Dealers who build handling cells for foundries, press shops and vehicle plants need a floor-mounted six-axis industrial robot arm for castings, body sections and heavy grippers. Today they use a crane and two people, which is slow and puts hands under the load. The arm must lift from one side, carry over and set down on the other, in three shifts, with joints averaging about 30°/s over a cycle.

Dealers' fitters install and repair it on site with an ordinary hall crane. They must be able to exchange any motor, or the wrist, without taking the rest apart. If power fails, every joint must stay where it is. The tool needs two air lines, 24 V and four signals, brought along the arm.

This is a middle-priced machine: cost matters, but a day's standstill matters more. The maker is a machine builder with its own foundry and machine shop. It can't grind or lap gear teeth, and its lathes take pieces up to about 1 m long.

| Item | Target or limit |
|---|---|
| Yearly volume | 400 |
| Payload | 500 kg, centre up to 150 mm beyond the tool face and 150 mm off its axis; or 340 kg at 300 and 350 mm |
| Reach, first axis to wrist centre | at least 3,000 mm |
| Swing about the base | full circle |
| Joint speeds, base to tool | 90, 80, 75, 90, 83, 130°/s |
| Repeatability | ±0.1 mm |
| Mass with floor mounting | at most 4,000 kg |
| Floor area | at most 2.2 × 2.2 m |
| Tool face | ISO 9409-1, 200 mm pitch circle, 11 × M12 |
| Supply | 400 V three-phase, from a separate cabinet |
| Surroundings | 5 to 40 °C, dust, splashing water |

---

**What the load does to the arm**

1. **Arm lengths.** The shoulder stands 500 mm ahead of the first axis, the link arm is 1,300 mm long and the forearm 1,525 mm. The wrist centre reaches 3,326 mm. At the required 3,000 mm the elbow is still bent 56° from straight, so the arm can work there and not just touch. A forearm 500 mm shorter reaches only 2,826 mm.

2. **Load cases.** The tool face is 290 mm beyond the wrist centre. With 500 kg at 150 mm, stretched out:
   - A2: 500 × 9.81 × 3.265 m = 16.0 kNm, and about 31 with the arm's own weight.
   - A3: 500 × 9.81 × 1.965 m = 9.6 kNm, and about 13.5 with the forearm.
   - A5: 500 × 9.81 × √(0.44² + 0.15²) = 2.3 kNm, and about 2.4 with the hand.
   - A6: 340 × 9.81 × 0.35 = 1.2 kNm, from the second load case.

**Carrying half the weight at the shoulder**

3. **Counterbalancer.** A reducer for 31 kNm would be far larger than one for 17. A counterweight giving 16 kNm at 0.8 m weighs 2,040 kg and breaks the mass limit. I use a cylinder, bore 80 and rod 40, that presses oil against nitrogen in two accumulators. At full reach and 5 °C about 225 bar on 37.7 cm² gives 85 kN. On a 184 mm lever that is about 16 kNm, which leaves A2 with 15. At 5 °C the worst angle is estimated at 17.3. Charged to 225 bar at 20 °C, the nitrogen would give about 5% less at 5 °C, and A2 would need some 18 kNm of its rated 17.4. At 20 °C the charge is therefore 225 × 293 / 278 = 237 bar, read with the link arm level. With the link arm upright the rod is some 255 mm further in, and the gauge shows at least 14% less. There the cylinder pulls backward on a 53 mm lever: at 40 °C it adds up to 4.3 kNm to the 13.5 of a forearm stretched back. With the link arm 10° further forward the sum is worst, at about 18.1.

4. **Its price.** The cylinder pulls about 230 mm outside the middle of the A2 bearings and tilts them with some 21 kNm. A2 therefore gets wide bearings, rated at 40 kNm and at twice that for moments; A1 at its peak torque makes it an estimated 48. A fast stroke in a hot hall may reach 332 bar; the rod's 30 mm undercut then sees 125 kN / 707 mm² = 177 MPa, so the rod is 42CrMo4.

**Six drives**

5. **Reducers.** Two-stage cycloidal units carry the output bearings inside them and have little play, which the repeatability needs. Planetary gearboxes would need separate large bearings. At a mean of 5 rpm they take 1.39 times their torque at 15 rpm, for the same life. Rated torque is that figure, or motor torque × ratio × 0.85 if less.

| Axis | Ratio | Needed at rest, kNm | Rated / peak, kNm |
|---|---|---|---|
| A1 | 213 | none | 12 / 22 |
| A2 | 240 | 18.1 (estimate) | 17.4 / 31.25 |
| A3 | 255 | 13.5 | 15 / 22.5 |
| A4 | 121 × 1.75 | 2.4 | 3.59 / 6.75 |
| A5 | 92 × 1.33 × 1.75 | 2.4 | 2.5 / 4.5 |
| A6 | 140 | 1.2 | 1.67 / 3 |

   A1 lifts nothing, but its bearings are tilted with 42 of 58 kNm at rest, and an estimated 52 in motion. Load and arm have about 12,000 kg m² about A1 (estimate), so 22 kNm brings it to full speed in about 0.9 s. The A4 bearings carry up to 6.3 of 6.5 kNm.

6. **Wrist motors behind the elbow.** Three motors of 19 kg at the wrist would add 57 × 9.81 × 1.6 m = 0.9 kNm to A2, which has nothing to spare. They sit in an upright row on the back of the arm housing and drive three nested tubes, 60, 40 and 25 mm across. Two tubes are longer than the lathe takes, so they are ground precision tube with shrunk collars; the inner one has snap rings.

7. **Gears in the wrist.** Mitre pairs turn the A5 and A6 drives sideways, and two spur trains, module 2.5, lead them forward under one cover. They are case-hardened 16MnCr5. Spur flanks are ground and mitres lapped by a gear maker.

**Castings round the joints**

8. **Materials.** Base, column, link arm and wrist are ductile iron, which is over twice as stiff as aluminium. Arm housing, extension and wrist cover are aluminium A356, because their weight hangs on A2 and A3. The extension's thinnest section, 262 mm outside with a 13 mm wall, sees about 9.4 kNm, or 16 MPa.

9. **A forearm that parts.** One long casting would save a joint. I split it so that 24 M10 screws release extension and wrist as one unit, with their oil shut in. The tubes' splines meet one after the other as it slides back on.

10. **One-sided link arm.** A fork round the shoulder would need two aligned seats. One flank leaves the A2 motor free on the other side.

**A full circle, and the floor**

11. **Stop for A1.** A fixed stop can't allow 370°. A dog under the column pushes a loose block 23° either way along a track, against a foam pad. A2, A3 and A5 have fixed buffers; A4 and A6 have only software limits.

12. **Floor plate.** It is 1,795 × 1,840 × 35 mm and weighs about 905 kg. Eight M20 screws hold the base; at 52 kNm the outer ones take about 26 kN each. Nine anchor holes lie irregularly, and two short angles are welded on.

**Cables and hoses**

13. Cables make a rolling loop inside a sheet guard round the base, then follow column and link arm in conduit. Resolver cables end at a converter board on the column, so one data cable goes down. A 76 mm hose carries air and signals; a spring retractor on the forearm pays it out.

**Making, at 400 a year**
- Ten sand castings: patterns pay at this volume. They have 1.5° of draft and about 4 mm of stock on machined faces.
- Steel plates, guards and boxes: laser or flame cut, then folded, rolled or welded as needed.
- Motor plate, tool plate and converter housing: milled from aluminium.
- Shafts and gears: turned, splined or hobbed, and ground at their seats; gears and needle tracks are hardened.
- Buffers and pads: foamed polyurethane. Panel gasket: die-cut EPDM.
- Bought: motors, reducers with input gears, bearings, seals, accumulators, clamps, retractor.

**Assembly and service**
1. Base on the plate, A1 reducer, column, A1 motor, trailing stop.
2. Link arm with A2 reducer and counterbalancer, hung on the column; A2 motor; pin the cylinder's tail, then charge it.
3. Arm housing with A3 reducer, rear gears and wrist motors; the three tubes; A3 motor.
4. Wrist and extension as one unit.
5. Hose, and the tool plate if ordered; rear guard and connector box; harness; connector panel; oil; front guard; set the zeros with the gauge cartridges.

Each motor comes off by four screws. Its brake goes with it, so the arm must be propped first, and the oil drained where the motor sits below its level. A prop doesn't keep A2 from rising: without a load the cylinder's 16 kNm exceeds the arm's own 15. A valve on top of the cylinder head therefore lets the oil off into a can, until the gauge reads zero, while the A2 brake still holds. The cylinder must be charged again afterwards, without a load and with the link arm level.

**Check against the brief**
- Payload: missed on paper from about 20 °C up: with the forearm stretched back, A2 needs some 17.6 kNm there and 18.1 at 40 °C, of its rated 17.4. It needs a stronger reducer, or the buyer's consent to less load there, not yet asked for. A5, at 2.4 of 2.5 kNm, and the A4 bearings have almost no margin: hand and wrist must be weighed before release, and the load tested in motion. At 5 °C A2 needs an estimated 17.3 kNm of its rated 17.4, so the first arm must be weighed before the charge is fixed. If it needs more, rod and A2 bearings must be worked out again. The adapter and tool plate, where ordered, take 112 of the 150 mm allowed beyond the tool face.
- Reach: met, 3,326 mm.
- Full circle: met, 370°.
- Speeds: the ratios give them at about 3,200 rpm or less. To be tested with full load: lifting it at full speed, A2 asks some 30 kW of a 15 kW motor for moments, and A3 some 21 kW of an 11 kW one. At 3,200 rpm the windings already give 387 V of the 400; the torque left must be worked out first, and the winding changed if it falls short.
- Repeatability: to be tested; there are no encoders at the outputs.
- Mass: met; 3,345 kg budgeted, and up to 3,600 estimated from the castings.
- Floor area: met, 1.80 × 1.84 m.
- Tool face: met; pitch circle, threads, pilot and dowel are on the tool flange itself. A gripper bolts straight to it and has the full 150 mm; it then carries the couplings for air and signals itself. Adapter and tool plate cover the flange, so they are only an extra. The tool plate has no threads for a gripper; they must be added to suit.
- Supply: met; the motors are wound for 400 V.
- Tool services: met. Near the ends of A5 the hose arm limits A6.
- Motor and wrist exchange: met; for the A2 motor the cylinder's pressure must be let off first.
- Hall crane: not shown. The robot weighs about 2.4 t without its plate; the castings have no lifting points yet, and need them.
- Holding without power: six brakes of a torque not yet fixed: A2 needs 18,100 / 240 = 75 Nm, A3 53; to be tested.
- Dust, water, heat: joints and panel are sealed; to be tested.
- Three-shift duty: not shown, and to be tested. Such reducers are usually rated for 6,000 hours, a year of three shifts; their life must be worked out from a cycle's mean load. The hose bends to about 103 mm at the elbow, which is tight for its size; the bend must be widened unless its maker allows that.
- Volume: the processes suit 400 a year. Cost: not costed.

The model shows the robot with the extra, adapter and tool plate, fitted.

design.py (build123d, millimetres) builds the pieces and their assembly, and ends with product, the parts list, where each made piece names the folder of its shop programs. Its other words: bodies: what moves as one, the first standing still; joins: how the copies of a body hold; joints: a tree, each at 0 in the pose drawn; after: joints that move first; stops: copies that meet at the end of a range; loops: pins that close a linkage; couples: gears, screws, belts and cables; followers: pushed along until they touch; springs: their two ends; cables: drawn only; order: each copy with the way it comes from, and how far; show: about six seconds of the product at work; stands: false if it is held, hung or bolted down; mounted: what a wall, door or bench holds; pushed: stays until it is moved on; yearly: how many are made in a year; spec: the ratings, loads, sizes and flows of such a product; drives: what moves each axis; tools: tool points with their payload; harnesses: wires and cables with their ends, holds and runs, cut to length; tolerances: datums, sizes and fits that matter, by piece. Part 1 of 7:

FILE: design.py
"""Six-axis heavy-payload robot with arm extension, counterbalancer and dress pack, on its floor plate."""

import math
from bisect import bisect
from collections import defaultdict, namedtuple
from functools import cache
from itertools import accumulate

from build123d import *


# ---------------------------------------------------------------- sizes
# Each link has its own frame: x forward or along the link, y to the robot's left.
# Outlines and turned profiles are lists of corners (u, v), or (u, v, radius) where the corner is round.

# Axes
SHOULDER_X, SHOULDER_Z = 500, 1045
LINK_LENGTH = 1300
FOREARM_LENGTH, FOREARM_DROP = 1525, 55  # 1025 and the extension
HAND_LENGTH = 290
POSE = {"A1": -3, "A2": -130, "A3": 143, "A4": -3, "A5": 113, "A6": 35}
LIMITS = {"A1": (-185, 185), "A2": (-130, 20), "A3": (-100, 144), "A4": (-350, 350), "A5": (-120, 120), "A6": (-350, 350)}

# Shop practice
STOCK = 4  # machining stock on castings
DRAFT = 1.5
LEAD_IN = 0.5
PLAY = 0.06  # comes off a shaft that slips in
SPIGOT_PLAY = 0.12  # comes off a large spigot that centres no gear
TIGHT = 0.04  # goes on a shaft that is pressed in
SNUG = 0.02  # grip of a bearing ring that turns
PILOT = 4  # depth of a centring recess
BACK_CUT = 12  # width of the cut behind a flange
SEAM = 1.5  # depth of the V where two rings meet
CORD, CORD_DEPTH, CORD_WIDTH = 3, 2.4, 4  # O-rings and their grooves, ISO 3601: 20 % squeeze
SEAL_LEAD, SEAL_LEAD_ANGLE = 1.2, 20  # lead-in of a bore that an O-ring enters, ISO 3601-2
SEAL_LEAD_LENGTH = SEAL_LEAD / math.tan(math.radians(SEAL_LEAD_ANGLE))
SPOT_FACE, BONDED_SEALS = 1.5, {14: (14.7, 22, 1.5), 22: (22.7, 30, 2)}  # by thread: bore, outside, thickness
PITCH = {3: 0.5, 4: 0.7, 5: 0.8, 6: 1, 8: 1.25, 10: 1.5, 12: 1.75, 16: 2, 20: 2.5}
FINE = 1.5  # pitch of plugs, glands and fittings
CLEAR = {3: 3.4, 4: 4.5, 5: 5.5, 6: 6.6, 8: 9, 10: 11, 12: 13.5, 16: 17.5, 20: 22}
HEAD = {3: (5.5, 2.5), 4: (7, 3), 5: (8.5, 4), 6: (10, 5), 8: (13, 6), 10: (16, 8), 12: (18, 10), 16: (24, 14), 20: (30, 17)}  # ISO 4762: across, key

# Cycloidal reducers: z = 0 is the carrier's output face; the case flange lies from "front" to "seat" behind it. That of A3 has wide discs, for the long forearm
Bolts = namedtuple("Bolts", "size count circle")
Reducer = namedtuple("Reducer", "flange case carrier bore length discs front seat case_bolts carrier_bolts ratio")
TURN_REDUCER = Reducer(550, 480, 410, 64, 170, 72, 20, 50, Bolts(16, 32, 516), Bolts(20, 16, 296), 213)
MAIN_REDUCER = Reducer(490, 430, 370, 64, 224, 136, 70, 100, Bolts(16, 24, 462), Bolts(20, 16, 304), 240)
ELBOW_REDUCER = Reducer(440, 380, 344, 64, 226, 160, 76, 106, Bolts(16, 24, 412), Bolts(20, 16, 270), 255)
ROLL_REDUCER = Reducer(282, 220, 184, 50, 135, 75, 17, 85, Bolts(10, 20, 258), Bolts(12, 9, 144), 121)
BEND_REDUCER = Reducer(250, 204, 170, 36, 92, 55, 14, 34, Bolts(8, 16, 232), Bolts(10, 16, 140), 92)
HAND_REDUCER = Reducer(222, 180, 150, 36, 72, 36, 14, 44, Bolts(8, 20, 204), Bolts(10, 12, 100), 140)
# Main bearings of the three main axes. A1 has the heavy series for the long forearm's overhang, and A2 for the counterbalancer's pull
MAIN_BEARINGS = {TURN_REDUCER: (390, 450, 30), MAIN_REDUCER: (340, 400, 28), ELBOW_REDUCER: (322, 360, 15)}
PLANET_WIDTH, INPUT_HUB, INPUT_SHANK, DRAW_GRIP = 12, 50, 45, 16

# Servo motors: z = 0 is the flange face, the shaft points to +z
# stator, rotor: across; stack: their length; sockets: the threads of the power socket and the resolver socket
Motor = namedtuple("Motor", "flange plate spigot bolts body length stator rotor stack shaft reach key sockets")
SHOULDER_MOTOR = Motor(264, 20, 250, Bolts(16, 4, 300), 256, 280, 238, 176, 172, 38, 80, 10, (40, 23))
MAIN_MOTOR = Motor(192, 16, 180, Bolts(12, 4, 215), 178, 385, 164, 110, 255, 38, 80, 10, (40, 23))
WRIST_MOTOR = Motor(155, 15, 130, Bolts(10, 4, 165), 134, 255, 122, 78, 144, 24, 50, 8, (23, 23))
SOCKET_APART, SOCKET_HEIGHT = 44, 24
MOTOR_SCREWS = {10: 30, 12: 35, 16: 45}  # their lengths, by thread
MOTOR_STANDOFF, SHOULDER_STANDOFF = 90, 54  # from the carrier's face to the motor's, A1 and A2
CARRIER_GRIP, SHOULDER_GRIP, ELBOW_GRIP = 50, 30, 30  # wall under the carrier screws of A1, of A2, whose heads are sunk under the motor, and of A3

# Floor plate
PLATE_THICK = 35
PLATE_OUTLINE = [(-870, -845, 15), (925, -845, 15), (925, 995, 15), (-870, 995, 15)]
ANCHOR_HOLES = [(-262, -795), (-352, -634), (12, -702), (-238, 874), (234, 800), (314, 922), (607, 590), (858, 414), (772, 193)]
PLATE_ANGLES = [(40, -752, 140), (80, 880, 180)]  # x, y, turn
ANGLE_LEG, ANGLE_WALL, ANGLE_HEIGHT = 40, 6, 45
JACK_SCREW = (870, 950)

# Base frame
BASE_HALF, FOOT_WIDTH, FOOT_TOP = 525, 290, 45
FOOT_BOLT_OUT, FOOT_BOLT_SIDE = 485, 105
BASE_PARTING, DECK_TOP, RECESS_WALL = 30, 145, 438
GUARD_RADIUS, GUARD_TOP, GUARD_SHEET = 430, 594, 2
TURN_FACE = 590  # A1 carrier
BASE_TOP = TURN_FACE - TURN_REDUCER.seat
BASE_PROFILE = [(0, 8), (496, 8, 6), (500, BASE_PARTING), (441, DECK_TOP + STOCK, 6), (432, DECK_TOP + STOCK), (431, 172), (412, 172), (400, DECK_TOP, 32),
                (305, DECK_TOP), (292, DECK_TOP + 13), (282, BASE_TOP + STOCK), (0, BASE_TOP + STOCK)]
BASE_ROOM = [(0, -60), (326, -60), (330, 34), (405, 34), (412, 41), (408, 115), (401, 122), (288, 122), (269, 141), (263, 356), (254, 365), (0, 365)]
BASE_SUMP = [(0, 385), (251, 385), (260, 394), (258, 483), (236, 497), (236, BASE_TOP + STOCK), (230, 620), (0, 620)]
FORK_POCKET = [(150, BASE_PARTING + 6, 14), (368, BASE_PARTING + 6, 14), (358, 116, 16), (154, 116, 16)]  # (y, z), through along x

# End stops. The buffers are met 2 degrees past the ends of each range; they cushion a run-on at set-up speed, and are renewed after a crash.
# A1 turns more than once round, so a dog under the table pushes a loose block along a greased shelf on the base, against a pad at either end.
# A guide, bolted to the two lugs, holds the block down by its foot. With the front guard and the guide off, block and pads come out sideways
OVERRUN = 2
TRAIL_INSIDE, TRAIL_OUTSIDE, TRAIL_PLAY, TRAIL_HEIGHT, TRAIL_FOOT = 279, 303, 2, 90, 14
TRAIL_FLOOR, TRAIL_SILL, TRAIL_RIM = 498, 560, 576  # the dog passes over the lugs' sills, inside the guide's rim
TRACK_RADIUS, TRACK_WIDTH, TRACK_DEPTH = (TRAIL_INSIDE + TRAIL_OUTSIDE) / 2, TRAIL_OUTSIDE - TRAIL_INSIDE + 0.4, 8  # milled along the cast shelf
GUIDE_INSIDE, GUIDE_THICK, GUIDE_EDGE, SKIM_WIDTH = TRAIL_OUTSIDE + 0.5, 10, TRAIL_FLOOR + TRAIL_FOOT + 0.5, 20.6
TRAIL_AT, TRAIL_SPAN, DOG_SPAN, PAD_SPAN, SILL_SPAN = -10, 16, 16, 8, 12  # degrees
TRAIL_SWING = LIMITS["A1"][1] + OVERRUN - 180 + (TRAIL_SPAN + DOG_SPAN) / 2
POCKET_SPAN = 2 * (TRAIL_SWING + PAD_SPAN) + TRAIL_SPAN
GUIDE_SPAN, STOP_LUGS = POCKET_SPAN + 2 * SILL_SPAN, [TRAIL_AT + side * (POCKET_SPAN + SILL_SPAN) / 2 for side in (-1, 1)]

# Zeroing: at these angles a gauge presses the feeler of each cartridge into a V notch on the joint's other link
ZERO = {"A1": 0, "A2": -90, "A3": 90, "A4": 0, "A5": 0, "A6": 0}
ZERO_REACH, ZERO_THREAD, NOTCH_LENGTH, NOTCH_DEPTH = 60, 10, 8, 3  # reach: from the cartridge's seat to the notch
ZERO_EAR, ZERO_EAR_THICK = (70, 30, 14, -20), 48
ZERO_LUG_AT, ZERO_LUG_SPAN = 70, 8  # on the base
ZERO_LUG = [(TRAIL_INSIDE, 490), (320, 525), (320, TRAIL_RIM), (305, TRAIL_RIM), (305, TRAIL_SILL), (TRAIL_INSIDE, TRAIL_SILL)]
ZERO_BRACKET_SCREWS, ZERO_PAD = [(-141, 0), (-111, 0)], (58, 30, 8, -126)

# Rotating column; rows of lofted bodies are (along, across from, to, high from, to, fullness, widest at)
TABLE_PROFILE = [(0, TURN_FACE - 4), (198, TURN_FACE - 4), (201, TURN_FACE - 8), (222, TURN_FACE - 8), (228, TURN_FACE), (245, TURN_FACE), (433, 599), (436, 602), (436, 616, 8), (200, 634), (0, 634)]
NECK_ROWS = [(606, -60, 368, -170, 292, (5, 1.7), 0), (720, 20, 492, -52, 216, (5, 4), 0), (830, 120, 630, -46, 160, (6, 5), 0), (950, 205, 690, -44, 146, (6, 5), 0), (1090, 262, 690, -42, 140, (6, 5), 0)]
TAIL_ROWS = [(-552, 785, 885, -40, 215, 3, 0), (-470, 738, 926, -62, 250, 4, 0), (-350, 665, 905, -84, 250, 4, 0), (-240, 604, 850, -140, 246, 4, 0),
             (-80, 602, 805, -228, 240, 4, 0), (80, 602, 795, -226, 222, 4, 0), (215, 606, 780, -150, 70, 3, 0)]
NECK_ROOM = [(638, 26, 336, -70, 220), (720, 54, 454, -26, 180), (830, 150, 598, -24, 136), (950, 230, 664, -22, 124)]
TAIL_ROOM = [(-496, 776, 894, -30, 188), (-350, 696, 876, -56, 218), (-240, 636, 818, -110, 216), (-80, 630, 776, -194, 210)]
SHOULDER_FACE = 0  # A2 carrier
DRUM_PROFILE = [(0, -48), (256, -48), (259, -45), (262, 0), (254, 160, 16), (233, 160), (230, 150), (0, 150)]
DRUM_RECESS = [(0, -120), (226, -120), (222, SHOULDER_FACE - PILOT - STOCK), (0, SHOULDER_FACE - PILOT - STOCK)]  # takes the front of the A2 reducer
DRUM_FLOOR = SHOULDER_FACE + SHOULDER_STANDOFF + STOCK
DRUM_HOLLOW = [(176, DRUM_FLOOR), (182, 40), (220, 40), (229, 49), (235, 320), (0, 320), (0, 22), (100, 22), (110, 32), (112, DRUM_FLOOR)]
DRUM_RIB, DRUM_RIBS, RIB_THICK = [(240, 146), (170, 48)], 8, 18  # (radius, height) of its ends
MOTOR_WELL = [(126, 648), (130, 644), (178, 644), (182, 648), (190, 1000), (0, 1000), (0, 622), (74, 622), (82, 630), (85, 684), (123, 684)]
PIVOT_X, PIVOT_Z, BALANCER_Y = -470, 835, -350
PIVOT_FACE, PIVOT_CORE = -314, 42
PIVOT_LOCK, PIVOT_GROOVE = 52, 44  # where a set screw catches the pin

# Link arm: a six-sided beam. Its section is (outer face, widest line, inner face, half width there, of the outer face and of the inner face, crown, radius of the outer edges).
# Beam rows begin with their x. Haunch rows are bent: the inner half round the hub, the outer half like the brow. They begin with (gap to the hub, x of the crown, share of the brow's bend).
BEAM_ROWS = [(540, -485, -310, -193, 175, 119, 106, 18, 28), (680, -495, -329, -221, 162, 111, 97, 17, 28), (820, -499, -341, -235, 160, 110, 96, 17, 28), (950, -497, -346, -239, 169, 118, 101, 17, 28),
             (1070, -485, -345, -240, 185, 136, 112, 14, 28), (1180, -452, -337, -243, 204, 164, 126, 10, 28), (1290, -396, -316, -249, 213, 178, 134, 8, 28)]
HAUNCH_ROWS = [(-2, 108, 1, -426, -240, -72, 253, 156, 150, 7, 90), (30, 208, 0.72, -441, -256, -112, 236, 146, 134, 13, 48), (96, 314, 0.44, -457, -272, -136, 214, 137, 121, 17, 32),
               (184, 424, 0.2, -472, -290, -162, 194, 128, 112, 18, 28)]
BROW = [(-246, -94), (-222, -52), (-190, -10), (-150, 10), (-100, 15), (-50, 12), (0, 0), (50, -26), (85, -56), (130, -102), (250, -94)]  # (z, how far along x from its middle)
LIP = 16  # radius of the hood's edge
MOUTH, MOUTH_LEAN = (-378, -290, -200, 74, 66, 56, 5, 44), [(-378, 116), (-272, 66)]  # the throat under the hood: its section, and (y, x) of its top and its floor
LINK_WALL = 19
HUB_RIM, HUB_FACE = -70, -272
HUB_FLANK = [(HUB_FACE, 246), (HUB_RIM + STOCK, 260)]  # (y, radius)
HUB_PROFILE = [(0, HUB_FACE), (*HUB_FLANK[0][::-1], 14), HUB_FLANK[1][::-1], (0, HUB_RIM + STOCK)]
HUB_ROOM = [(0, -246), (206, -245), (220, -232), (226, -152), (211, -136), (211, -96), (241, -96), (241, 0), (0, 0)]
GUTTER, GUTTER_BANK = [(-26, 6, 30), (-125, 52, 150), (-300, 170, 30), (-200, 330, 30), (-26, 330, 30)], [(-12, 28), (-9, 15), (1, 0)]  # in the hub's face, for the conduit
ELBOW_FACE, CUP_RIM = -299, -241  # A3 carrier, and the rim round it
CUP_RINGS = [(216, CUP_RIM + STOCK, 0), (216, -275, 5), (213, -320, 10), (206, -365, 16), (198, -390, 19), (190, -403, 20), (178, -408, 20)]  # (radius, y at the middle, tilt)
CUP_RECESS = [(0, ELBOW_FACE + PILOT + STOCK), (196, ELBOW_FACE + PILOT + STOCK), (198, -200), (0, -200)]  # takes the front of the A3 reducer
CUP_FLOOR = ELBOW_FACE - ELBOW_GRIP - STOCK
CUP_ROOM = [(0, -560), (170, -560), (170, CUP_FLOOR - 8), (162, CUP_FLOOR), (0, CUP_FLOOR)]
ROOM_ROWS = [(156, -430, -256, -86, 231, 148, 142, 12, 0), (330, -458, -278, -136, 204, 135, 118, 17, 0)]  # the core's rows in the haunch, before the wall comes off
BROW_ROOMS = [{-284: [(70, -204, 8), (180, -192, 12), (180, -98, 12), (106, -98, 12)], -370: [(134, -158, 8), (180, -154, 12), (180, -92, 12), (144, -92, 12)]},
              {-284: [(180, 98, 12), (180, 190, 12), (134, 198, 12), (62, 118, 10), (112, 98, 20)], -388: [(180, 92, 12), (180, 140, 12), (128, 182, 12), (70, 118, 10), (124, 92, 20)]}]
CRANK = 200  # from A2 to the counterbalancer's pin
LOBE_FACE, LOBE_GAP, LOBE_CORE, LOBE_BOSS, LOBE_EDGE = -420, 72, 80, 76, 14  # the slot is cored wide, and milled to the gap between two bosses
LOBE = {-235: [(-76, 150, 72), (-76, 302, 76), (430, 150, 20), (430, 56, 20), (130, 56, 40)], LOBE_FACE - STOCK: [(-76, 150, 72), (-76, 324, 76), (300, 132, 20), (300, 56, 20), (130, 56, 40)]}
LOBE_SLOT = [(-140, 100), (-84, 100), (-50, 134, 20), (36, 134, 40), (84, 180, 50), (215, 350), (-140, 350)]
HUB_LUG_Y, HUB_LUG_WIDTH = -90, 62
LUG_BOSS, LUG_BOSS_AT = [(0, -60), (15, -60), (13, -24, 5), (0, -24)], -174  # on the tail of the longer lug
BUFFER_SIZE, BUFFER_LENGTH, BUFFER_GRIP, BUFFER_SLEEVE, BUFFER_BORE = 56, 50, 10, 14, 13.5

# Arm housing; rows lie about the A4 axis
ARM_REAR, ARM_FRONT, ARM_WALL = -374, 540, 15
ARM_ROWS = [(ARM_REAR - STOCK, -134, 134, -254, 254, 3.6, 0), (-260, -134, 134, -246, 248, 3.6, 0), (-100, -132, 132, -186, 215, 3.4, 0), (80, -132, 132, -160, 200, 3.2, 0),
            (260, -136, 136, -144, 168, 2.6, 0), (420, -141, 141, -141, 146, 2.1, 0), (525, -143, 143, -143, 143, 2, 0)]
ARM_HUB_RIM = ELBOW_FACE + ELBOW_REDUCER.front
ARM_HUB = [(0, ARM_HUB_RIM - STOCK), (230, ARM_HUB_RIM - STOCK), (228, -84, 40), (186, -32, 30), (0, -24)]
ARM_HUB_FLOOR, INPUT_SEAL = -52, (65, 8)
ARM_HUB_ROOM = [(0, -300), (216, -300), (216, -197), (186, -197), (186, -155), (194, -145), (194, -72), (176, ARM_HUB_FLOOR), (0, ARM_HUB_FLOOR)]
STEADY_FACE, STEADY_WEB = 524, 28  # the web that steadies the outer drive tube
ELBOW_MOTOR_FACE, ELBOW_MOTOR_CORE = 150, 168
BULKHEAD_FACE = -300
GEAR_ROOM = [(-62, -233, 60), (62, -233, 60), (118, 0, 112), (62, 233, 60), (-62, 233, 60), (-118, 0, 112)]  # (y, z)
MOTOR_PLATE, MOTOR_PLATE_THICK, MOTOR_PITCH = (276, 516, 88), 16, 165
MOTOR_PLATE_SCREWS = [(a * y, b * z) for y, z in ((121, 65), (112, 150), (90, 214)) for a in (-1, 1) for b in (-1, 1)]
MOTOR_PLATE_DOWELS = [(-116, 108), (116, -108)]
RING_RADIUS, RING_THICK, RING_BOLTS, RING_SPIGOT = 158, 20, Bolts(10, 24, 294), 244

# Arm extension
EXTENSION_LENGTH, EXTENSION_SEAM, ROLL_CASE_SEAM = 500, 467, -46
EXTENSION_PROFILE = [(0, -PILOT - STOCK), (RING_RADIUS, -PILOT - STOCK), (RING_RADIUS, RING_THICK + 1, 3), (131, RING_THICK + 3, 5), (136, 360), (140, 380), (140, 402), (144, 410),
                     (144, EXTENSION_SEAM - SEAM), (144 - SEAM, EXTENSION_SEAM), (144, EXTENSION_SEAM + SEAM), (144, EXTENSION_LENGTH + STOCK), (0, EXTENSION_LENGTH + STOCK)]
WEB_FACE, WEB_THICK, WEB_BORE = 433, 14, 170  # closes the oil room of A4
WEB_FLANGE, WEB_FLANGE_THICK, WEB_BOLTS, WEB_RING = 208, 8, Bolts(5, 6, 196), 180  # of the seal carrier
EXTENSION_ROOM = [(0, -90), (108, -90), (108, 25), (118, 50), (122, 380), (116, WEB_FACE - WEB_THICK - 5), (WEB_BORE / 2 - STOCK, WEB_FACE - WEB_THICK - 3), (WEB_BORE / 2 - STOCK, WEB_FACE),
                  (106, WEB_FACE), (106, 590), (0, 590)]
EXTENSION_RIB = [(120, 15), (152, 15), (133, 300), (120, 300)]

# Wrist body, about the wrist centre
ROLL_FACE, COVER_FACE, SIDE_INNER, BEND_FACE = -400, -125, -86, 146
CHEEK_FACE = BEND_FACE - PILOT
WRIST_ROWS = [(ROLL_FACE - 8, -118, 118, -118, 118, 2, 0), (-385, -119, 120, -120, 120, 2, 0), (-335, -121, 132, -127, 127, 2.8, 0), (-270, -120, 137, -128, 128, 3.6, 0), (-140, -118, 137, -120, 120, 3.6, 0)]
SWING_ROOT, SWING_FLANK = [(-151, -26), (-149, 0), (-151, 26)], (-30, 97)  # the flanks of the fork's root carry the buffers of A5
BEND_STOP_RADIUS, BEND_STOP_OFFSET, BEND_BUFFER_SIZE, BEND_BUFFER_THICK = 165, 111.5, 50, 12  # along the hand's nose, and out to its skin
MITRE_ROOM = [(-342, -72, 20), (-225, -72, 30), (-159, -24, 30), (-159, 24, 30), (-225, 72, 30), (-342, 72, 20)]
SIDE_RADIUS, SIDE_REAR, SIDE_BEVEL = 113, -368, 20
SIDE_RELIEF = [(135, 0, 40), (222, 150), (-200, 150), (-200, -150), (222, -150)]  # what that side sweeps on the swivel housing
COVER_CROWN = [(-STOCK, 0), (14, 3), (28, 9), (45, 25), (52, 42), (54, 70)]  # (height, inset)
COVER_ROOM, COVER_HOLLOW = [(-339, -73, 60), (73, -73, 70), (73, 73, 70), (-339, 73, 60)], [(-40, 2), (-STOCK, 0), (39, 2), (44, 10)]
CHEEK_CROWN = [(-STOCK, -4), (12, -2), (25, 6), (34, 28)]
COVER_SCREWS = [(x, z) for x in (0, -82, -164, -246) for z in (-95, 95)] + [(67, -67), (95, 0), (67, 67), (-336, -62), (-336, 62)]
COVER_DOWELS = [(-205, -95), (-41, 95)]
CHEEK_SCREWS = [(x, side * z) for x, z in ((-222, 92), (-270, 93), (-312, 88)) for side in (-1, 1)]
CHEEK_DOWELS = [(-246, -93), (-246, 93)]

# Swivel housing
BEND_SEAT = BEND_FACE - BEND_REDUCER.seat
HAND_FACE = 236  # A6 carrier
HAND_SEAT = HAND_FACE - HAND_REDUCER.seat
NOSE_RADIUS = 111
BALL_PROFILE = [(0, -128), (86, -128), (153, 14, 230), (126, BEND_SEAT + STOCK), (0, BEND_SEAT + STOCK)]
BALL_ROOM = [(0, -66), (92, -66, 20), (120, 10, 60), (118, 66, 10), (98, 82, 5), (98, 190), (0, 190)]
BALL_BOSS, BALL_BOSS_AT = [(0, 124), (22, 124), (18, 137, 3), (0, 137)], 192  # the foundry's clamping boss
TRUNNION, TRUNNION_SHOULDER = 100, 112
HAND_FLOOR, HAND_LIP = 142, 7

# Wrist gearing
MODULE, BACKLASH = 2.5, 0.06  # the backlash comes off each gear of a pair
WHEEL_TEETH, PINION_TEETH, REAR_WIDTH, REAR_HUB = 84, 48, 18, 6
BEND_PLANE, ROLL_PLANE = -372, -324  # where the two rear wheels begin
SIDE_TEETH, SIDE_PINION_TEETH, SIDE_WIDTH, SIDE_HUB = 40, 30, 15, 4
SIDE_STEP = SIDE_WIDTH + SIDE_HUB + 1  # from the inner train (A6) to the outer one (A5)
IDLER_X = -MODULE * SIDE_TEETH
CROSS_X = (2 * IDLER_X - MODULE * (SIDE_TEETH + SIDE_PINION_TEETH) / 2, 2 * IDLER_X)  # cross shafts of A5 and A6
MITRE_MODULE, MITRE_TEETH, MITRE_TOE = 3, 22, 0.7
MITRE_CORE, MITRE_LIP, MITRE_SHOULDER = 64, 73, 44
MITRE_SHIM = 1  # behind each mitre gear; picked at assembly to set its backlash and contact
KEY_WIDTH, KEY_SUNK, SHORT_KEY, LONG_KEY = 6, 3.5, 16, 28  # DIN 6885 A
PILOT_PLAY = 0.25
SPLINE_MODULE, SPLINE_BACKLASH, SPLINE_DEPTH, SPLINE_SEATED = 0.8, 0.05, 28, 26  # involute splines of the drive tubes
STUB, STUB_NECK, STUB_CONE, TUBE_MOUTH = 45, 15, 4, 2
Tube = namedtuple("Tube", "outside inside teeth start end engaged")  # start, end: the roots of its two stubs, along the forearm; engaged: at the wrist, where the splines meet one after the other
ROLL_TUBE, BEND_TUBE, HAND_TUBE = Tube(60, 50, 64, -252, 965, 26), Tube(40, 32, 41, -197, 930, 22), Tube(25, 17, 22, -150, 875, 18)
# Each tube runs in sealed bearings in the tube or web round it. Their inner rings are pressed on ground seats and held both ways; their outer rings float.
Steady = namedtuple("Steady", "bearing heights bar")  # bar: the tube as drawn, which stays as the shoulder between two seats
STEADIES = {ROLL_TUBE: Steady("6012", (501,), 61), BEND_TUBE: Steady("6708", (120, 600), 41), HAND_TUBE: Steady("6705", (120, 600), 27)}
TUBE_RELIEF, FLOAT = 0.02, 0.05  # the relief comes off a tube where a ring passes on its way (g6); FLOAT goes on a bore in which a ring floats (F7)
# The two long tubes are beyond the lathe, and only ground: they have low shoulders, stoned edges for lead-ins, and collars shrunk on where the inner one has snap rings
TUBE_COLLARS, TUBE_COLLAR_WIDTH, BACKING_WASHER, STONED_EDGE = {ROLL_TUBE: 70, BEND_TUBE: 45}, 10, 2, 0.1
Bearing = namedtuple("Bearing", "bore outside width")
BEARINGS = {"6307": Bearing(35, 80, 21), "6011": Bearing(55, 90, 18), "6020": Bearing(100, 150, 24), "6202": Bearing(15, 35, 11), "22310": Bearing(50, 110, 40),
            "6012": Bearing(60, 95, 18), "6708": Bearing(40, 50, 6), "6705": Bearing(25, 32, 4)}
NEEDLES = {"HK2020": Bearing(20, 26, 20), "HK3520": Bearing(35, 42, 20)}
MITRE_BEARING, HUB_BEARING, SUPPORT_BEARING, IDLER_BEARING, PIVOT_BEARING, STEADY_BEARING, *_ = BEARINGS.values()
MITRE_PAIR, HUB_PAIR = 2 * MITRE_BEARING.width, 2 * HUB_BEARING.width
RETAINER_THICK = 2.5
THRUST_THICK, THRUST_SHIM, THRUST_WASHERS, END_FLOAT = 2, 1, {20: 2.75, 35: 3.5}, 0.2  # needle cages AXK, and their races AS and LS
HUB_RETAINER_BOLTS, TRUNNION_BOLTS, RETAINER_HOLE = Bolts(5, 4, 110), Bolts(3, 6, 90), 72
SIDE_RETAINER = [(-330, -69, 56), (-152, -69, 45), (-152, 69, 45), (-330, 69, 56)]
SIDE_RETAINER_SCREWS = [(x, side * z) for x, z in ((-204, 61), (-294, 52)) for side in (-1, 1)]
CIRCLIPS = {15: (14.3, 18.7, 1), 20: (19, 23.4, 1.2), 35: (33, 40.8, 1.5)}  # DIN 471: groove, mean outside, thickness
SNAP_RINGS = {25: (24, 27.5, 1.2)}  # type SW, without lugs, where a tube leaves no room for them
RETAINING_RINGS = CIRCLIPS | SNAP_RINGS

# Tool flange, ISO 9409-1-200-11-M12, and what it carries
FLANGE_RIM, FLANGE_NECK, FLANGE_RIM_THICK, FLANGE_PILOT, FLANGE_CIRCLE = 236, 220, 16, 125, 200
ADAPTER_RIM, ADAPTER_WAIST, ADAPTER_BORE, ADAPTER_LENGTH, ADAPTER_FLANGE = 228, 176, 100, 76, 16
TOOL_PLATE = [(-150, -62), (-104, -116), (104, -116), (150, -62), (150, 62), (104, 116), (-104, 116), (-150, 62)]
TOOL_PLATE_THICK, TOOL_PLATE_BOLTS = 36, Bolts(12, 6, 140)
CLAMP_OUTSIDE, CLAMP_WIDTH, CLAMP_RIM, CLAMP_EAR, CLAMP_BOLT, CLAMP_GAP, CLAMP_TURN = 244, 30, 5, 14, 132, 1, -25
HOSE_ARM_OUT, HOSE_ARM_SIZE, HOSE_ARM_LENGTH, HOSE_ARM_SOCKET = 184, 25, 112, 12  # a rod beside the swivel's nose, in a socket of the flange clamp
CROSS_CLAMP, CROSS_CLAMP_GRIP, CROSS_CLAMP_AT, CROSS_CLAMP_SCREWS = (40, 62, 19), 10, 88, [(0, -21), (0, 21)]  # a half: along the rod, wide, thick
FLANGE_HOLDER_OUT, FLANGE_BALL, FLANGE_SWIVEL = 93, 98, -30  # from the rod to the hose holder's ball joint, its size, and its angle
FLANGE_COLLAR, FLANGE_TRUMPET = (104, -40, 4), (146, 62)  # across, and their ends from the ball's centre

# Counterbalancer, along its axis from the rear pivot
EYE_OUTSIDE, EYE_WIDTH, EYE_CAP_SIZE, EYE_BOLTS = 160, 64, 140, Bolts(6, 4, 126)
EYE_SEAL = (60, 85, 8)
BARREL_OUTSIDE, BARREL_BORE, BARREL_START, BARREL_SOCKET = 95, 80, 105, 28
BARREL_SLACK, BARREL_THREAD, LOCK_RING_SIZE, LOCK_RING_WIDTH = 2, 46, 114, 14  # the eye is backed off until its pin lies square to the accumulators, and locked by the ring
EYE_NECK = [(0, 60), (28, 60), (28, 76), (55, 94), (55, BARREL_START + BARREL_SOCKET + STOCK), (0, BARREL_START + BARREL_SOCKET + STOCK)]
EYE_FLOOR = BARREL_START - BARREL_SLACK - 2
EYE_ROOM = [(0, EYE_FLOOR), (36, EYE_FLOOR), (37, EYE_FLOOR + 5), (43, EYE_FLOOR + 5), (43, 190), (0, 190)]
HEAD_START, HEAD_THICK, HEAD_SEAT, HEAD_GALLERY, HEAD_PASSAGE = 490, 60, 6, 60, 22
HEAD_OUTLINE = [(-172, -28, 8), (-70, -28, 20), (-44, -69, 62), (44, -69, 62), (70, -28, 20), (172, -28, 8), (172, 28, 8), (70, 28, 20), (44, 69, 62), (-44, 69, 62), (-70, 28, 20), (-172, 28, 8)]
GLAND_BOLTS, GLAND_FLANGE, GLAND_THICK, GLAND_NOSE = Bolts(8, 6, 92), 110, 20, 34
ROD, ROD_THREAD, ROD_LENGTH, ROD_END_REACH, PISTON_LENGTH = 40, 33, 497, 120, 40
PISTON_NECK, PISTON_NOSE, PISTON_FLOOR, PISTON_FLATS = 54, 58, 14, 46  # across; from its closed back to the neck's end and to the thread's floor; spanner
ROD_GROUND, ROD_CHROME = ROD - 0.1, 0.03  # the running face as ground, and the hard chrome that brings it to 40 f7
ROD_NECK, ROD_NECK_LENGTH, ROD_FLATS = 39, 30, 36  # the seals pass over the flats without touching their edges
ROD_END_SHANK, ROD_SEAL, ROD_BUSH, WIPER = 52, (50, 10), (44, 30), (50, 7)  # outside, width
PISTON_SEAL, GUIDE_RING, GUIDE_LAND = (68, 12), (77, 6.3), 4  # groove, width
BELLOWS_FOLDS, BELLOWS_ROOT, BELLOWS_CREST, BELLOWS_WALL, CUFF, CUFF_WALL, CUFF_GRIP, BAND_WIDTH = 10, 45, 104, 1.2, 14, 2.5, 0.3, 9
ACCUMULATOR_OUT, ACCUMULATOR_SIZE, ACCUMULATOR_LENGTH, GAUGE_OUT, VALVES_OUT = 140, 160, 290, 105, (-94, -120)
PIN, PIN_CAP, PIN_CAP_BOLTS, CRANK_PIN_LENGTH, PIVOT_PIN_DEPTH = 50, 116, Bolts(8, 6, 88), 133, 80

# Dress pack and conduit holders
Holder = namedtuple("Holder", "bore outside width height screws foot")
CABLE_HOLDER, CONDUIT_HOLDER, HOSE_HOLDER = Holder(34, 54, 30, 34, 74, 10), Holder(51, 80, 36, 45, 100, 10.5), Holder(77, 114, 42, 58, 132, 10)
LOOP_HOLDER = CONDUIT_HOLDER._replace(bore=46)
LINE_HOLDER = HOSE_HOLDER._replace(bore=18)  # its insert grips the lines where they have left the hose
HOSE = 76
HOLDER_PAD = (46, 126, 8)
LOOP_RADIUS = 362  # of the cable loop inside the guard
OUTRIGGER_ANGLES, OUTRIGGER_SEAT, OUTRIGGER_SCREWS, OUTRIGGER_HOLDERS = (232, 272), 616, (372, 406), (478, 616)
BRACKET_THICK = 10
RETRACTOR_AT, RETRACTOR_TILT, RETRACTOR_LENGTH, RETRACTOR_RADIUS = (760, -50, 332), 7.5, 860, 62
RETRACTOR_FEET = [(-60, 0), (-380, 0), (-640, 0)]
RAIL_DROP, RAIL_THICK = 72, 6
POST_X, POST_Y, POST_LENGTH, POST_SIZE = (-900, -440), (-81, -18), 170, 20
FOOT_PAD_Y, FAR_HOLDERS = 55, [(0, 220), (100, 220)]  # on the rear foot and the front foot

# Boxes
BOX_FRONT, BOX_Y, BOX_Z, BOX_SIZE, BOX_SHEET = -455, -160, 245, (640, 280, 180), 3  # wide, high, deep
BOX_SCREWS = [(y, 126) for y in (-54, 0, 54)]
CONVERTER_BOX, CONVERTER_WALL, CONVERTER_FLOOR = (210, 140, 44), 10, 8
BOARD, BOARD_V, BOARD_SPACER = (176, 66, 1.6), -24, 8
GLAND_PITCH = 25


# ---------------------------------------------------------------- drawing aids
def on_x(x, way=1, y=0, z=0):
    return Plane((x, y, z), (0, 1, 0), (way, 0, 0))


def on_y(y, way=1, x=0, z=0):
    return Plane((x, y, z), (1, 0, 0), (0, way, 0))


def on_z(z, way=1, x=0, y=0):
    return Plane((x, y, z), (1, 0, 0), (0, 0, way))


def flipped(at):
    return Plane(at.origin, at.x_dir, -at.z_dir)


def polar(radius, degrees):
    return radius * math.cos(math.radians(degrees)), radius * math.sin(math.radians(degrees))


def circle_of(bolts):
    """A bolt circle whose first and last holes straddle +x."""
    return [polar(bolts.circle / 2, (k + 0.5) * 360 / bolts.count) for k in range(bolts.count)]


def grid(long, wide, u=0, v=0):
    return [(u + a * long / 2, v + b * wide / 2) for a, b in ((-1, -1), (1, -1), (1, 1), (-1, 1))]


def oblong(long, wide, radius=0, u=0, v=0):
    return [(*corner, radius) for corner in grid(long, wide, u, v)]


def sector(inside, outside, span, degrees=0):
    """A piece of a ring, span degrees long, with its middle at degrees."""
    def arc(radius, half):
        return [polar(radius, degrees - half), (*polar(radius / math.cos(math.radians(half)), degrees), radius), polar(radius, degrees + half)]
    return arc(outside, span / 2) + arc(inside, -span / 2)


def strokes(corners):
    """The lines (start, end) and arcs (start, middle, end) of a closed outline."""
    bends = []
    for before, here, after in zip(corners[-1:] + corners[:-1], corners, corners[1:] + corners[:1]):
        spot, radius = Vector(*here[:2]), here[2] if len(here) > 2 else 0
        back, on = (Vector(*before[:2]) - spot).normalized(), (Vector(*after[:2]) - spot).normalized()
        if radius:
            half = math.acos(back.dot(on)) / 2
            leg = radius / math.tan(half)
            bends.append((spot + back * leg, spot + (back + on).normalized() * (radius / math.sin(half) - radius), spot + on * leg))
        else:
            bends.append((spot,))
    out = []
    for bend, following in zip(bends, bends[1:] + bends[:1]):
        out += [bend] * (len(bend) == 3) + [(bend[-1], following[0])] * ((bend[-1] - following[0]).length > 1e-6)
    return out


def outline(corners, at=Plane.XY):
    edges = [(Edge.make_line if len(stroke) == 2 else Edge.make_three_point_arc)(*map(at.from_local_coords, stroke)) for stroke in strokes(corners)]
    return Face(Wire(edges))


def inset(corners, gap):
    """The outline drawn in by gap all round."""
    spots = [Vector(*c[:2]) for c in corners]
    sense = math.copysign(1, sum(a.cross(b).Z for a, b in zip(spots, spots[1:] + spots[:1])))
    out = []
    for before, here, after, corner in zip(spots[-1:] + spots[:-1], spots, spots[1:] + spots[:1], corners):
        a, b = (Vector(0, 0, sense).cross(way.normalized()) for way in (here - before, after - here))
        spot = here + (a + b) * (gap / (1 + a.dot(b)))
        radius = corner[2] if len(corner) > 2 else 0
        out.append((spot.X, spot.Y, radius and max(radius - math.copysign(1, sense * a.cross(b).Z) * gap, radius / 5)))
    return out


def turned(profile, at=Plane.XY, mode=Mode.ADD):
    """Revolves a profile (radius, height) about the normal of at."""
    revolve(outline(profile, Plane(at.origin, at.x_dir, -at.y_dir)), Axis(at.origin, at.z_dir), mode=mode)


def swept_round(profile, middle, span, mode=Mode.ADD):
    """Revolves a profile (radius, height) about z through span degrees, with its middle at the angle middle."""
    revolve(outline(profile, Plane.XZ).rotate(Axis.Z, middle - span / 2), Axis.Z, span, mode=mode)


def ring(outside, inside, low, high, at=Plane.XY, mode=Mode.ADD):
    turned([(inside / 2, low), (outside / 2, low), (outside / 2, high), (inside / 2, high)], at, mode)


def prism(corners, low, high, at=Plane.XY, mode=Mode.ADD):
    extrude(outline(corners, at.offset(low)), high - low, dir=at.z_dir, mode=mode)


def crowned(corners, levels, at=Plane.XY, mode=Mode.ADD, ruled=False):
    """Lofts an outline through levels (height, inset)."""
    loft([outline(inset(corners, gap), at.offset(height)) for height, gap in levels], ruled=ruled, mode=mode)


def drafted(corners, low, high, at=Plane.XY, mode=Mode.ADD):
    """A prism that has its full size on at, and draft away from there."""
    heights = [low, 0, high] if low < 0 < high else [low, high]
    crowned(corners, [(h, abs(h) * math.tan(math.radians(DRAFT))) for h in heights], at, mode, ruled=True)


def section(x, y0, y1, z0, z1, n, mid, slope):
    """The outline across X at x: y0 to y1 wide at height mid, z0 to z1 high. n: 2 an ellipse, 6 nearly square. Both halves lean in from mid by slope."""
    y, half, edges = (y0 + y1) / 2, (y1 - y0) / 2, []
    for high, power in zip((z1 - mid, z0 - mid), n):
        lean = min(slope * abs(high), 0.6 * half)
        turns = [k * math.pi / 400 for k in range(401)]
        rise = [abs(math.sin(t)) ** (2 / power) if 0 < k < 400 else 0 for k, t in enumerate(turns)]
        fine = [Vector(x, y + (half - lean * r) * math.copysign(abs(math.cos(t)) ** (2 / power), math.cos(t)), mid + high * r) for t, r in zip(turns, rise)]
        run = [0, *accumulate((b - a).length for a, b in zip(fine, fine[1:]))]
        spots = [(bisect(run, s := run[-1] * k / 12) - 1, s) for k in range(1, 12)]
        points = [fine[0], *(fine[i] + (fine[i + 1] - fine[i]) * ((s - run[i]) / (run[i + 1] - run[i])) for i, s in spots), fine[-1]]
        ways = [Vector(0, -lean, way * high).normalized() * (run[-1] / 12) for way in (1, -1)]
        edges.append(Edge.make_spline(points, ways, parameters=list(range(13)), scale=False))
    return Wire(edges)


def even(rows, count=14):
    """Rows at even steps, on curves that pass through the given ones and never overshoot them."""
    flat = [(*r[:5], *(r[5] if isinstance(r[5], tuple) else (r[5], r[5])), r[6]) for r in rows]
    steps = [math.hypot(b[0] - a[0], max(abs(v - u) for u, v in zip(a[1:5], b[1:5]))) for a, b in zip(flat, flat[1:])]
    rates = [[(v - u) / h for u, v in zip(a, b)] for a, b, h in zip(flat, flat[1:], steps)]
    slopes = [rates[0], *([2 * p * q / (p + q) if p * q > 0 else 0 for p, q in zip(a, b)] for a, b in zip(rates, rates[1:])), rates[-1]]
    out = []
    for i in range(count):
        s, k = i * sum(steps) / (count - 1), 0
        while k < len(steps) - 1 and s > steps[k]:
            s, k = s - steps[k], k + 1
        t, h = s / steps[k], steps[k]
        r = [(1 + 2 * t) * (1 - t) ** 2 * a + t * (1 - t) ** 2 * h * p + t * t * (3 - 2 * t) * b + t * t * (t - 1) * h * q for a, b, p, q in zip(flat[k], flat[k + 1], slopes[k], slopes[k + 1])]
        out.append((*r[:5], (r[5], r[6]), r[7]))
    return out


def flowing(rows, at=Plane.XY, wall=0, mode=Mode.ADD):
    """A smooth body along X through rows; with wall, the room inside it."""
    if wall:
        near = [(rows[max(k - 1, 0)], rows[min(k + 1, len(rows) - 1)]) for k in range(len(rows))]
        rows = [(r[0], *(r[i] + wall * math.hypot(1, (b[i] - a[i]) / (b[0] - a[0])) * (1 if i % 2 else -1) for i in range(1, 5)), *r[5:]) for r, (a, b) in zip(rows, near)]
    add(Solid.make_loft([at * section(*r, math.tan(math.radians(DRAFT))) for r in even(rows)]), mode=mode)


def duct(rows, bevel, at):
    """A core along X through rows (along, across from, to, high from, to), with bevelled corners."""
    loft([at * outline([(y0, z0 + bevel), (y0 + bevel, z0), (y1 - bevel, z0), (y1, z0 + bevel), (y1, z1 - bevel), (y1 - bevel, z1), (y0 + bevel, z1), (y0, z1 - bevel)], on_x(x))
          for x, y0, y1, z0, z1 in rows], ruled=True)


# ---------------------------------------------------------------- machined features
# A feature lies on a plane whose normal points out of the metal, at one or more spots of that plane.
Feature = namedtuple("Feature", "kind name at spots size depth rough")
CENTRE = [(0, 0)]


def faced(name, at, across, hole=0, stock=STOCK):
    """A round face, skimmed down to its plane."""
    return Feature("face", name, at, CENTRE, across, stock, hole)


def padded(name, at, long, wide, spots=CENTRE, stock=STOCK):
    """An oblong face, skimmed down to its plane."""
    return Feature("pad", name, at, spots, (long, wide), stock, 0)


def bored(name, at, across, depth, rough=0, spots=CENTRE):
    """A seat with a flat floor and a lead-in; rough is the hole that is there before."""
    return Feature("bore", name, at, spots, across, depth, rough)


def led_in(name, at, across):
    """The long lead-in that presses an O-ring into its groove."""
    return Feature("lead", f"{name}, lead-in for the O-ring", at, CENTRE, across, SEAL_LEAD_LENGTH, 0)


def spigot(name, at, across, depth, rough):
    """A round boss with a lead-in, cut free from the diameter rough."""
    return Feature("spigot", name, at, CENTRE, across, depth, rough)


def back_faced(name, at, across, thick, rough):
    """The far side of a flange or web, cut from its edge at the diameter rough to the diameter across."""
    return Feature("back", name, at, CENTRE, across, thick, rough)


def pocket(name, at, long, wide, radius, depth, spots=CENTRE):
    return Feature("pocket", name, at, spots, (long, wide, radius), depth, 0)


def gap_between(name, at, long, wide, depth):
    """Two cheeks that face each other, open at both ends."""
    return Feature("gap", name, at, CENTRE, (long, wide), depth, 0)


def grooved(name, at, long, wide, radius, width, depth):
    """A groove along an oblong, as wide as its cutter."""
    return Feature("groove", name, at, CENTRE, (long, wide, radius), depth, width)


def arc_slot(name, at, radius, span, width, depth):
    """A slot with round ends along an arc about the origin of at; its middle lies on +x."""
    return Feature("arc", name, at, CENTRE, (radius, span), depth, width)


def sunk(name, at, spots, across, height):
    """A flat seat for a screw head on the plane, cleared to height above it."""
    return Feature("sink", name, at, spots, across, height, 0)


def drilled(name, at, spots, across, depth, point=140):
    return Feature("drill", name, at, spots, across, depth, point)


def reamed(name, at, spots, across, depth):
    return Feature("ream", name, at, spots, across, depth, across - 0.3)


def tapped(name, at, spots, size, depth, pitch=None):
    return Feature("tap", name, at, spots, size, depth, size - (pitch or PITCH[size]))


def pilot_depth(kind, size, depth, rough):
    """How deep the drill goes ahead of a tap or reamer."""
    return depth + (3 * (size - rough) if kind == "tap" else 2)


def drill_point(across, angle=140):
    return across / 2 / math.tan(math.radians(angle / 2))

@cache
def cutter(kind, size, depth, rough):
    """What a feature takes away at one spot."""
    with BuildPart() as room:
        if kind == "pad":
            prism(oblong(*size), 0, depth + 2)
        elif kind in ("pocket", "gap"):
            prism(oblong(*size), -depth, 1)
        elif kind == "groove":
            for more, mode in ((rough, Mode.ADD), (-rough, Mode.SUBTRACT)):
                prism(oblong(size[0] + more, size[1] + more, size[2] + more / 2), -depth, 1, mode=mode)
        elif kind == "arc":
            radius, span = size
            with BuildSketch() as slot:
                SlotArc(Edge.make_three_point_arc(*(polar(radius, side * span / 2) for side in (-1, 0, 1))), rough)
            extrude(slot.sketch, depth, dir=(0, 0, -1))
        elif kind in ("face", "sink"):
            ring(size, 0, 0, depth + 2 * (kind == "face"))
        elif kind == "bore":
            turned([(0, -depth), (size / 2, -depth), (size / 2, -LEAD_IN), (size / 2 + LEAD_IN, 0), (0, 0)])
        elif kind == "spigot":
            turned([(size / 2, -depth), (rough / 2 + 1, -depth), (rough / 2 + 1, 0), (size / 2 - LEAD_IN, 0), (size / 2, -LEAD_IN)])
        elif kind == "lead":
            turned([(0, -depth), (size / 2, -depth), (size / 2 + SEAL_LEAD, 0), (0, 0)])
        elif kind == "back":
            ring(*(rough + 2, size) if rough > size else (size, 0), -depth - BACK_CUT, -depth)
        elif kind == "notch":
            prism([(0, -depth), (depth + 2, 2), (-depth - 2, 2)], -size / 2, size / 2, on_x(0))
            for end in (-size / 2, size / 2):
                revolve(outline([(0, -depth), (0, 2), (math.copysign(depth + 2, -end), 2)], on_x(end)), Axis((end, 0, 0), (0, 0, 1)), 180)
        elif kind == "drill":
            turned([(0, -depth - drill_point(size, rough)), (size / 2, -depth), (size / 2, 1), (0, 1)])
        else:
            core, deep = rough, pilot_depth(kind, size, depth, rough)
            turned([(0, -deep - drill_point(core)), (core / 2, -deep), (core / 2, -depth), (size / 2, -depth), (size / 2, 1), (0, 1)])
    return room.part.solid()


def machine(features):
    """Cuts the features into the piece that is being built."""
    rooms = [cutter(f.kind, f.size, f.depth, f.rough).moved(f.at.location * Pos(*spot)) for f in features for spot in f.spots]
    add(rooms, mode=Mode.SUBTRACT)


# ---------------------------------------------------------------- seats that castings and fittings share
def round_a1(radius, degrees, z, way=1):
    """A level seat on a circle about A1; its x runs along the circle."""
    return Plane((*polar(radius, degrees), z), (*polar(1, degrees + 90), 0), (0, 0, way))


def outward(point, way):
    return Plane(origin=point, z_dir=way)


def beside(centre, radius, degrees):
    """A seat at radius from a crosswise axis, looking to +y; its x points away from the axis."""
    out_x, out_z = polar(1, degrees)
    return Plane(Vector(centre) + Vector(out_x, 0, out_z) * radius, (out_x, 0, out_z), (0, 1, 0))


def holder_screws(holder):
    return [(0, -holder.screws / 2), (0, holder.screws / 2)]


DECK_HOLDER = round_a1(LOOP_RADIUS - 4, 135, 173)
TABLE_HOLDER = round_a1(LOOP_RADIUS, 50, 599, -1)
TABLE_SLOT, CABLE_SLOT = round_a1(LOOP_RADIUS - 10, 89, 591, -1), (290, 84, 40)
EXIT_HOLDER = Plane((-205, 316, OUTRIGGER_SEAT), (-1, 0, 0), (0, 0, 1))
TAIL_HOLDER = on_y(88, 1, -380, 850)
OUTRIGGERS = [round_a1(0, angle, OUTRIGGER_SEAT) for angle in OUTRIGGER_ANGLES]
MOUTH_TURN, HOSE_TURN = 35, 22  # the conduit leaves the mouth toward the gutter; the hose leaves its upper holder toward the back of the elbow
LINK_HOLDERS = [on_y(-444, -1, 245), Plane(on_y(-502, -1, 950, -30).location * Rot(0, 0, HOSE_TURN))]
LINK_CONDUIT_HOLDERS = [Plane(on_y(HUB_FACE - 4, -1, 14).location * Rot(0, 0, -MOUTH_TURN)), on_y(CUP_FLOOR, -1, LINK_LENGTH - 30)]
CONVERTER_SEAT = on_y(234, 1, -50, 735)
RETRACTOR_SEAT = Plane(Pos(RETRACTOR_AT) * Rot(0, RETRACTOR_TILT, 0))
FOOT_SEAT = RETRACTOR_SEAT.offset(-RAIL_DROP - RAIL_THICK - POST_LENGTH - BRACKET_THICK)
FOOT_SCREWS = [(0, FOOT_PAD_Y - 22), (0, FOOT_PAD_Y + 22)]
ELBOW_HOLDERS = [Pos(x, y) * Rot(0, 0, turn) for x, y, turn in ((85, -168, -19), (211, -136, 45), (155, -200, 0))]  # on the front foot: the hose and its lines on top, the motor cables below
GUARD_SCREWS = [Plane((*polar(GUARD_RADIUS, angle), DECK_TOP + 14), (0, 0, 1), (*polar(1, angle), 0)) for angle in range(-90, 270, 45)]
GUARD_SEAM = -112.5
GUIDE_SCREWS = [outward((*polar(GUIDE_INSIDE + GUIDE_THICK, lug + step), GUIDE_EDGE + 18), polar(1, lug + step)) for lug in STOP_LUGS for step in (-SILL_SPAN / 4, SILL_SPAN / 4)]
COLUMN_OIL = outward((*polar(262, 135), 646), (*polar(1, 135), math.tan(math.radians(10))))  # A1 is filled from the base until the oil shows here

# Each notch runs along the x of its plane: on a lug of the base, the link arm's buffer lug and stop, the wrist's neck, a lug of the ball and the flange's rear edge
NOTCHES = {"A1": Plane(Rot(0, 0, ZERO_LUG_AT) * Pos(312, 0, TRAIL_RIM)), "A2": beside((0, -ZERO_REACH, 0), 292, 54), "A3": beside((LINK_LENGTH, -150, 0), 266, 170),
           "A4": on_y(119, 1, ROLL_FACE + 6), "A5": beside((0, BEND_SEAT, 0), 138, 180), "A6": Plane(Pos(FLANGE_NECK / 2, 0, HAND_FACE - HAND_LENGTH - PILOT) * Rot(0, 145, 0))}
NOTCHED_LINKS = {"A1": Rot(0, 0, -ZERO["A1"]), "A2": Pos(SHOULDER_X, 0, SHOULDER_Z) * Rot(0, ZERO["A2"], 0), "A3": Rot(0, -ZERO["A3"], 0) * Pos(-LINK_LENGTH, 0, 0),
                 "A4": on_x(ARM_FRONT - FOREARM_LENGTH).location.inverse() * Rot(ZERO["A4"], 0, 0), "A5": on_y(CHEEK_FACE).location.inverse() * Rot(0, ZERO["A5"], 0),
                 "A6": Rot(ZERO["A6"], 0, 0) * on_x(HAND_LENGTH).location}  # at their zeros, seen from the castings that carry the cartridges
ZEROING = {axis: Plane(NOTCHED_LINKS[axis] * notch.offset(ZERO_REACH).location) for axis, notch in NOTCHES.items()}
ZERO_BRACKET_SEAT = ZEROING["A4"].offset(-BRACKET_THICK)


# ---------------------------------------------------------------- castings as poured: skin and cores
@cache
def base_skin():
    with BuildPart() as skin:
        turned(BASE_PROFILE)
        for quarter in range(4):
            side = Plane.XY.rotated((0, 0, 90 * quarter))
            recess = [(RECESS_WALL + 2, -118, 22), (600, -160), (600, 160), (RECESS_WALL + 2, 118, 22)]
            crowned(recess, [(FOOT_TOP - 5, 0), (200, -5)], side, Mode.SUBTRACT, ruled=True)
            drafted(oblong(130, FOOT_WIDTH, 22, BASE_HALF - 65), -BASE_PARTING - STOCK, FOOT_TOP + 2 - BASE_PARTING, side.offset(BASE_PARTING))
        prism(oblong(36, 150, 8, BOX_FRONT + 18), FOOT_TOP - 4, DECK_TOP - 2)
        drafted(oblong(*HOLDER_PAD), 0, 30, DECK_HOLDER.offset(-30))
        for middle, span, outside, top in ((TRAIL_AT, POCKET_SPAN + SILL_SPAN, TRAIL_OUTSIDE - 3, TRAIL_FLOOR + TRACK_DEPTH), *((lug, SILL_SPAN, GUIDE_INSIDE + STOCK, TRAIL_SILL) for lug in STOP_LUGS)):
            swept_round([(TRAIL_INSIDE, TRAIL_FLOOR - 16 - outside + TRAIL_INSIDE), (outside, TRAIL_FLOOR - 16), (outside, top), (TRAIL_INSIDE, top)], middle, span)
        swept_round(oblong(20, 80, 0, TRAIL_INSIDE - TRAIL_PLAY + 10, TRAIL_FLOOR + TRACK_DEPTH + 40), TRAIL_AT, POCKET_SPAN, Mode.SUBTRACT)
        swept_round(ZERO_LUG, ZERO_LUG_AT, ZERO_LUG_SPAN)
    return skin.part


@cache
def base_cores():
    with BuildPart() as room:
        turned(BASE_ROOM)
        for side in (1, -1):
            prism([(side * y, z, r) for y, z, r in FORK_POCKET], -500, 500, on_x(0))
    with BuildPart() as sump:
        turned(BASE_SUMP)
    return room.part, sump.part


SHOULDER_AXIS = on_y(0, 1, SHOULDER_X, SHOULDER_Z)
UPRIGHT = Plane((0, 0, 0), (0, 0, 1), (0, 1, 0))


def radial(centre, radius, degrees, way):
    """The face of a stop at radius from a crosswise axis; degrees rise from +x to +z, and the face looks that way round (1) or back (-1)."""
    out_x, out_z = polar(1, degrees)
    return Plane(Vector(centre) + Vector(out_x, 0, out_z) * radius, (out_x, 0, out_z), (-way * out_z, 0, way * out_x))


SHOULDER_STOP_RADIUS, SHOULDER_STOP = 292, (198, 218)  # on the column
ELBOW_STOP_RADIUS, ELBOW_STOP = 266, (160, 200)  # on the link arm
SHOULDER_BUFFERS = [radial((0, HUB_LUG_Y, 0), SHOULDER_STOP_RADIUS, stop + limit - way * OVERRUN, way).offset(-BUFFER_LENGTH) for stop, limit, way in zip(SHOULDER_STOP, LIMITS["A2"], (1, -1))]
ELBOW_BUFFERS = [radial((0, -172, 0), ELBOW_STOP_RADIUS, stop + limit - way * OVERRUN, way).offset(-BUFFER_LENGTH) for stop, limit, way in zip(ELBOW_STOP, LIMITS["A3"], (1, -1))]
BEND_BUFFERS = [radial((0, 0, 0), BEND_STOP_RADIUS, limit - way * OVERRUN, way).offset(-BEND_STOP_OFFSET - BEND_BUFFER_THICK) for limit, way in zip(LIMITS["A5"], (1, -1))]


def stop_outline(radius, span):
    return [(*polar(radius + step, angle), 5) for step, angle in ((-24, span[0]), (32, span[0]), (32, span[1]), (-24, span[1]))] + [polar(radius - 22, sum(span) / 2)]
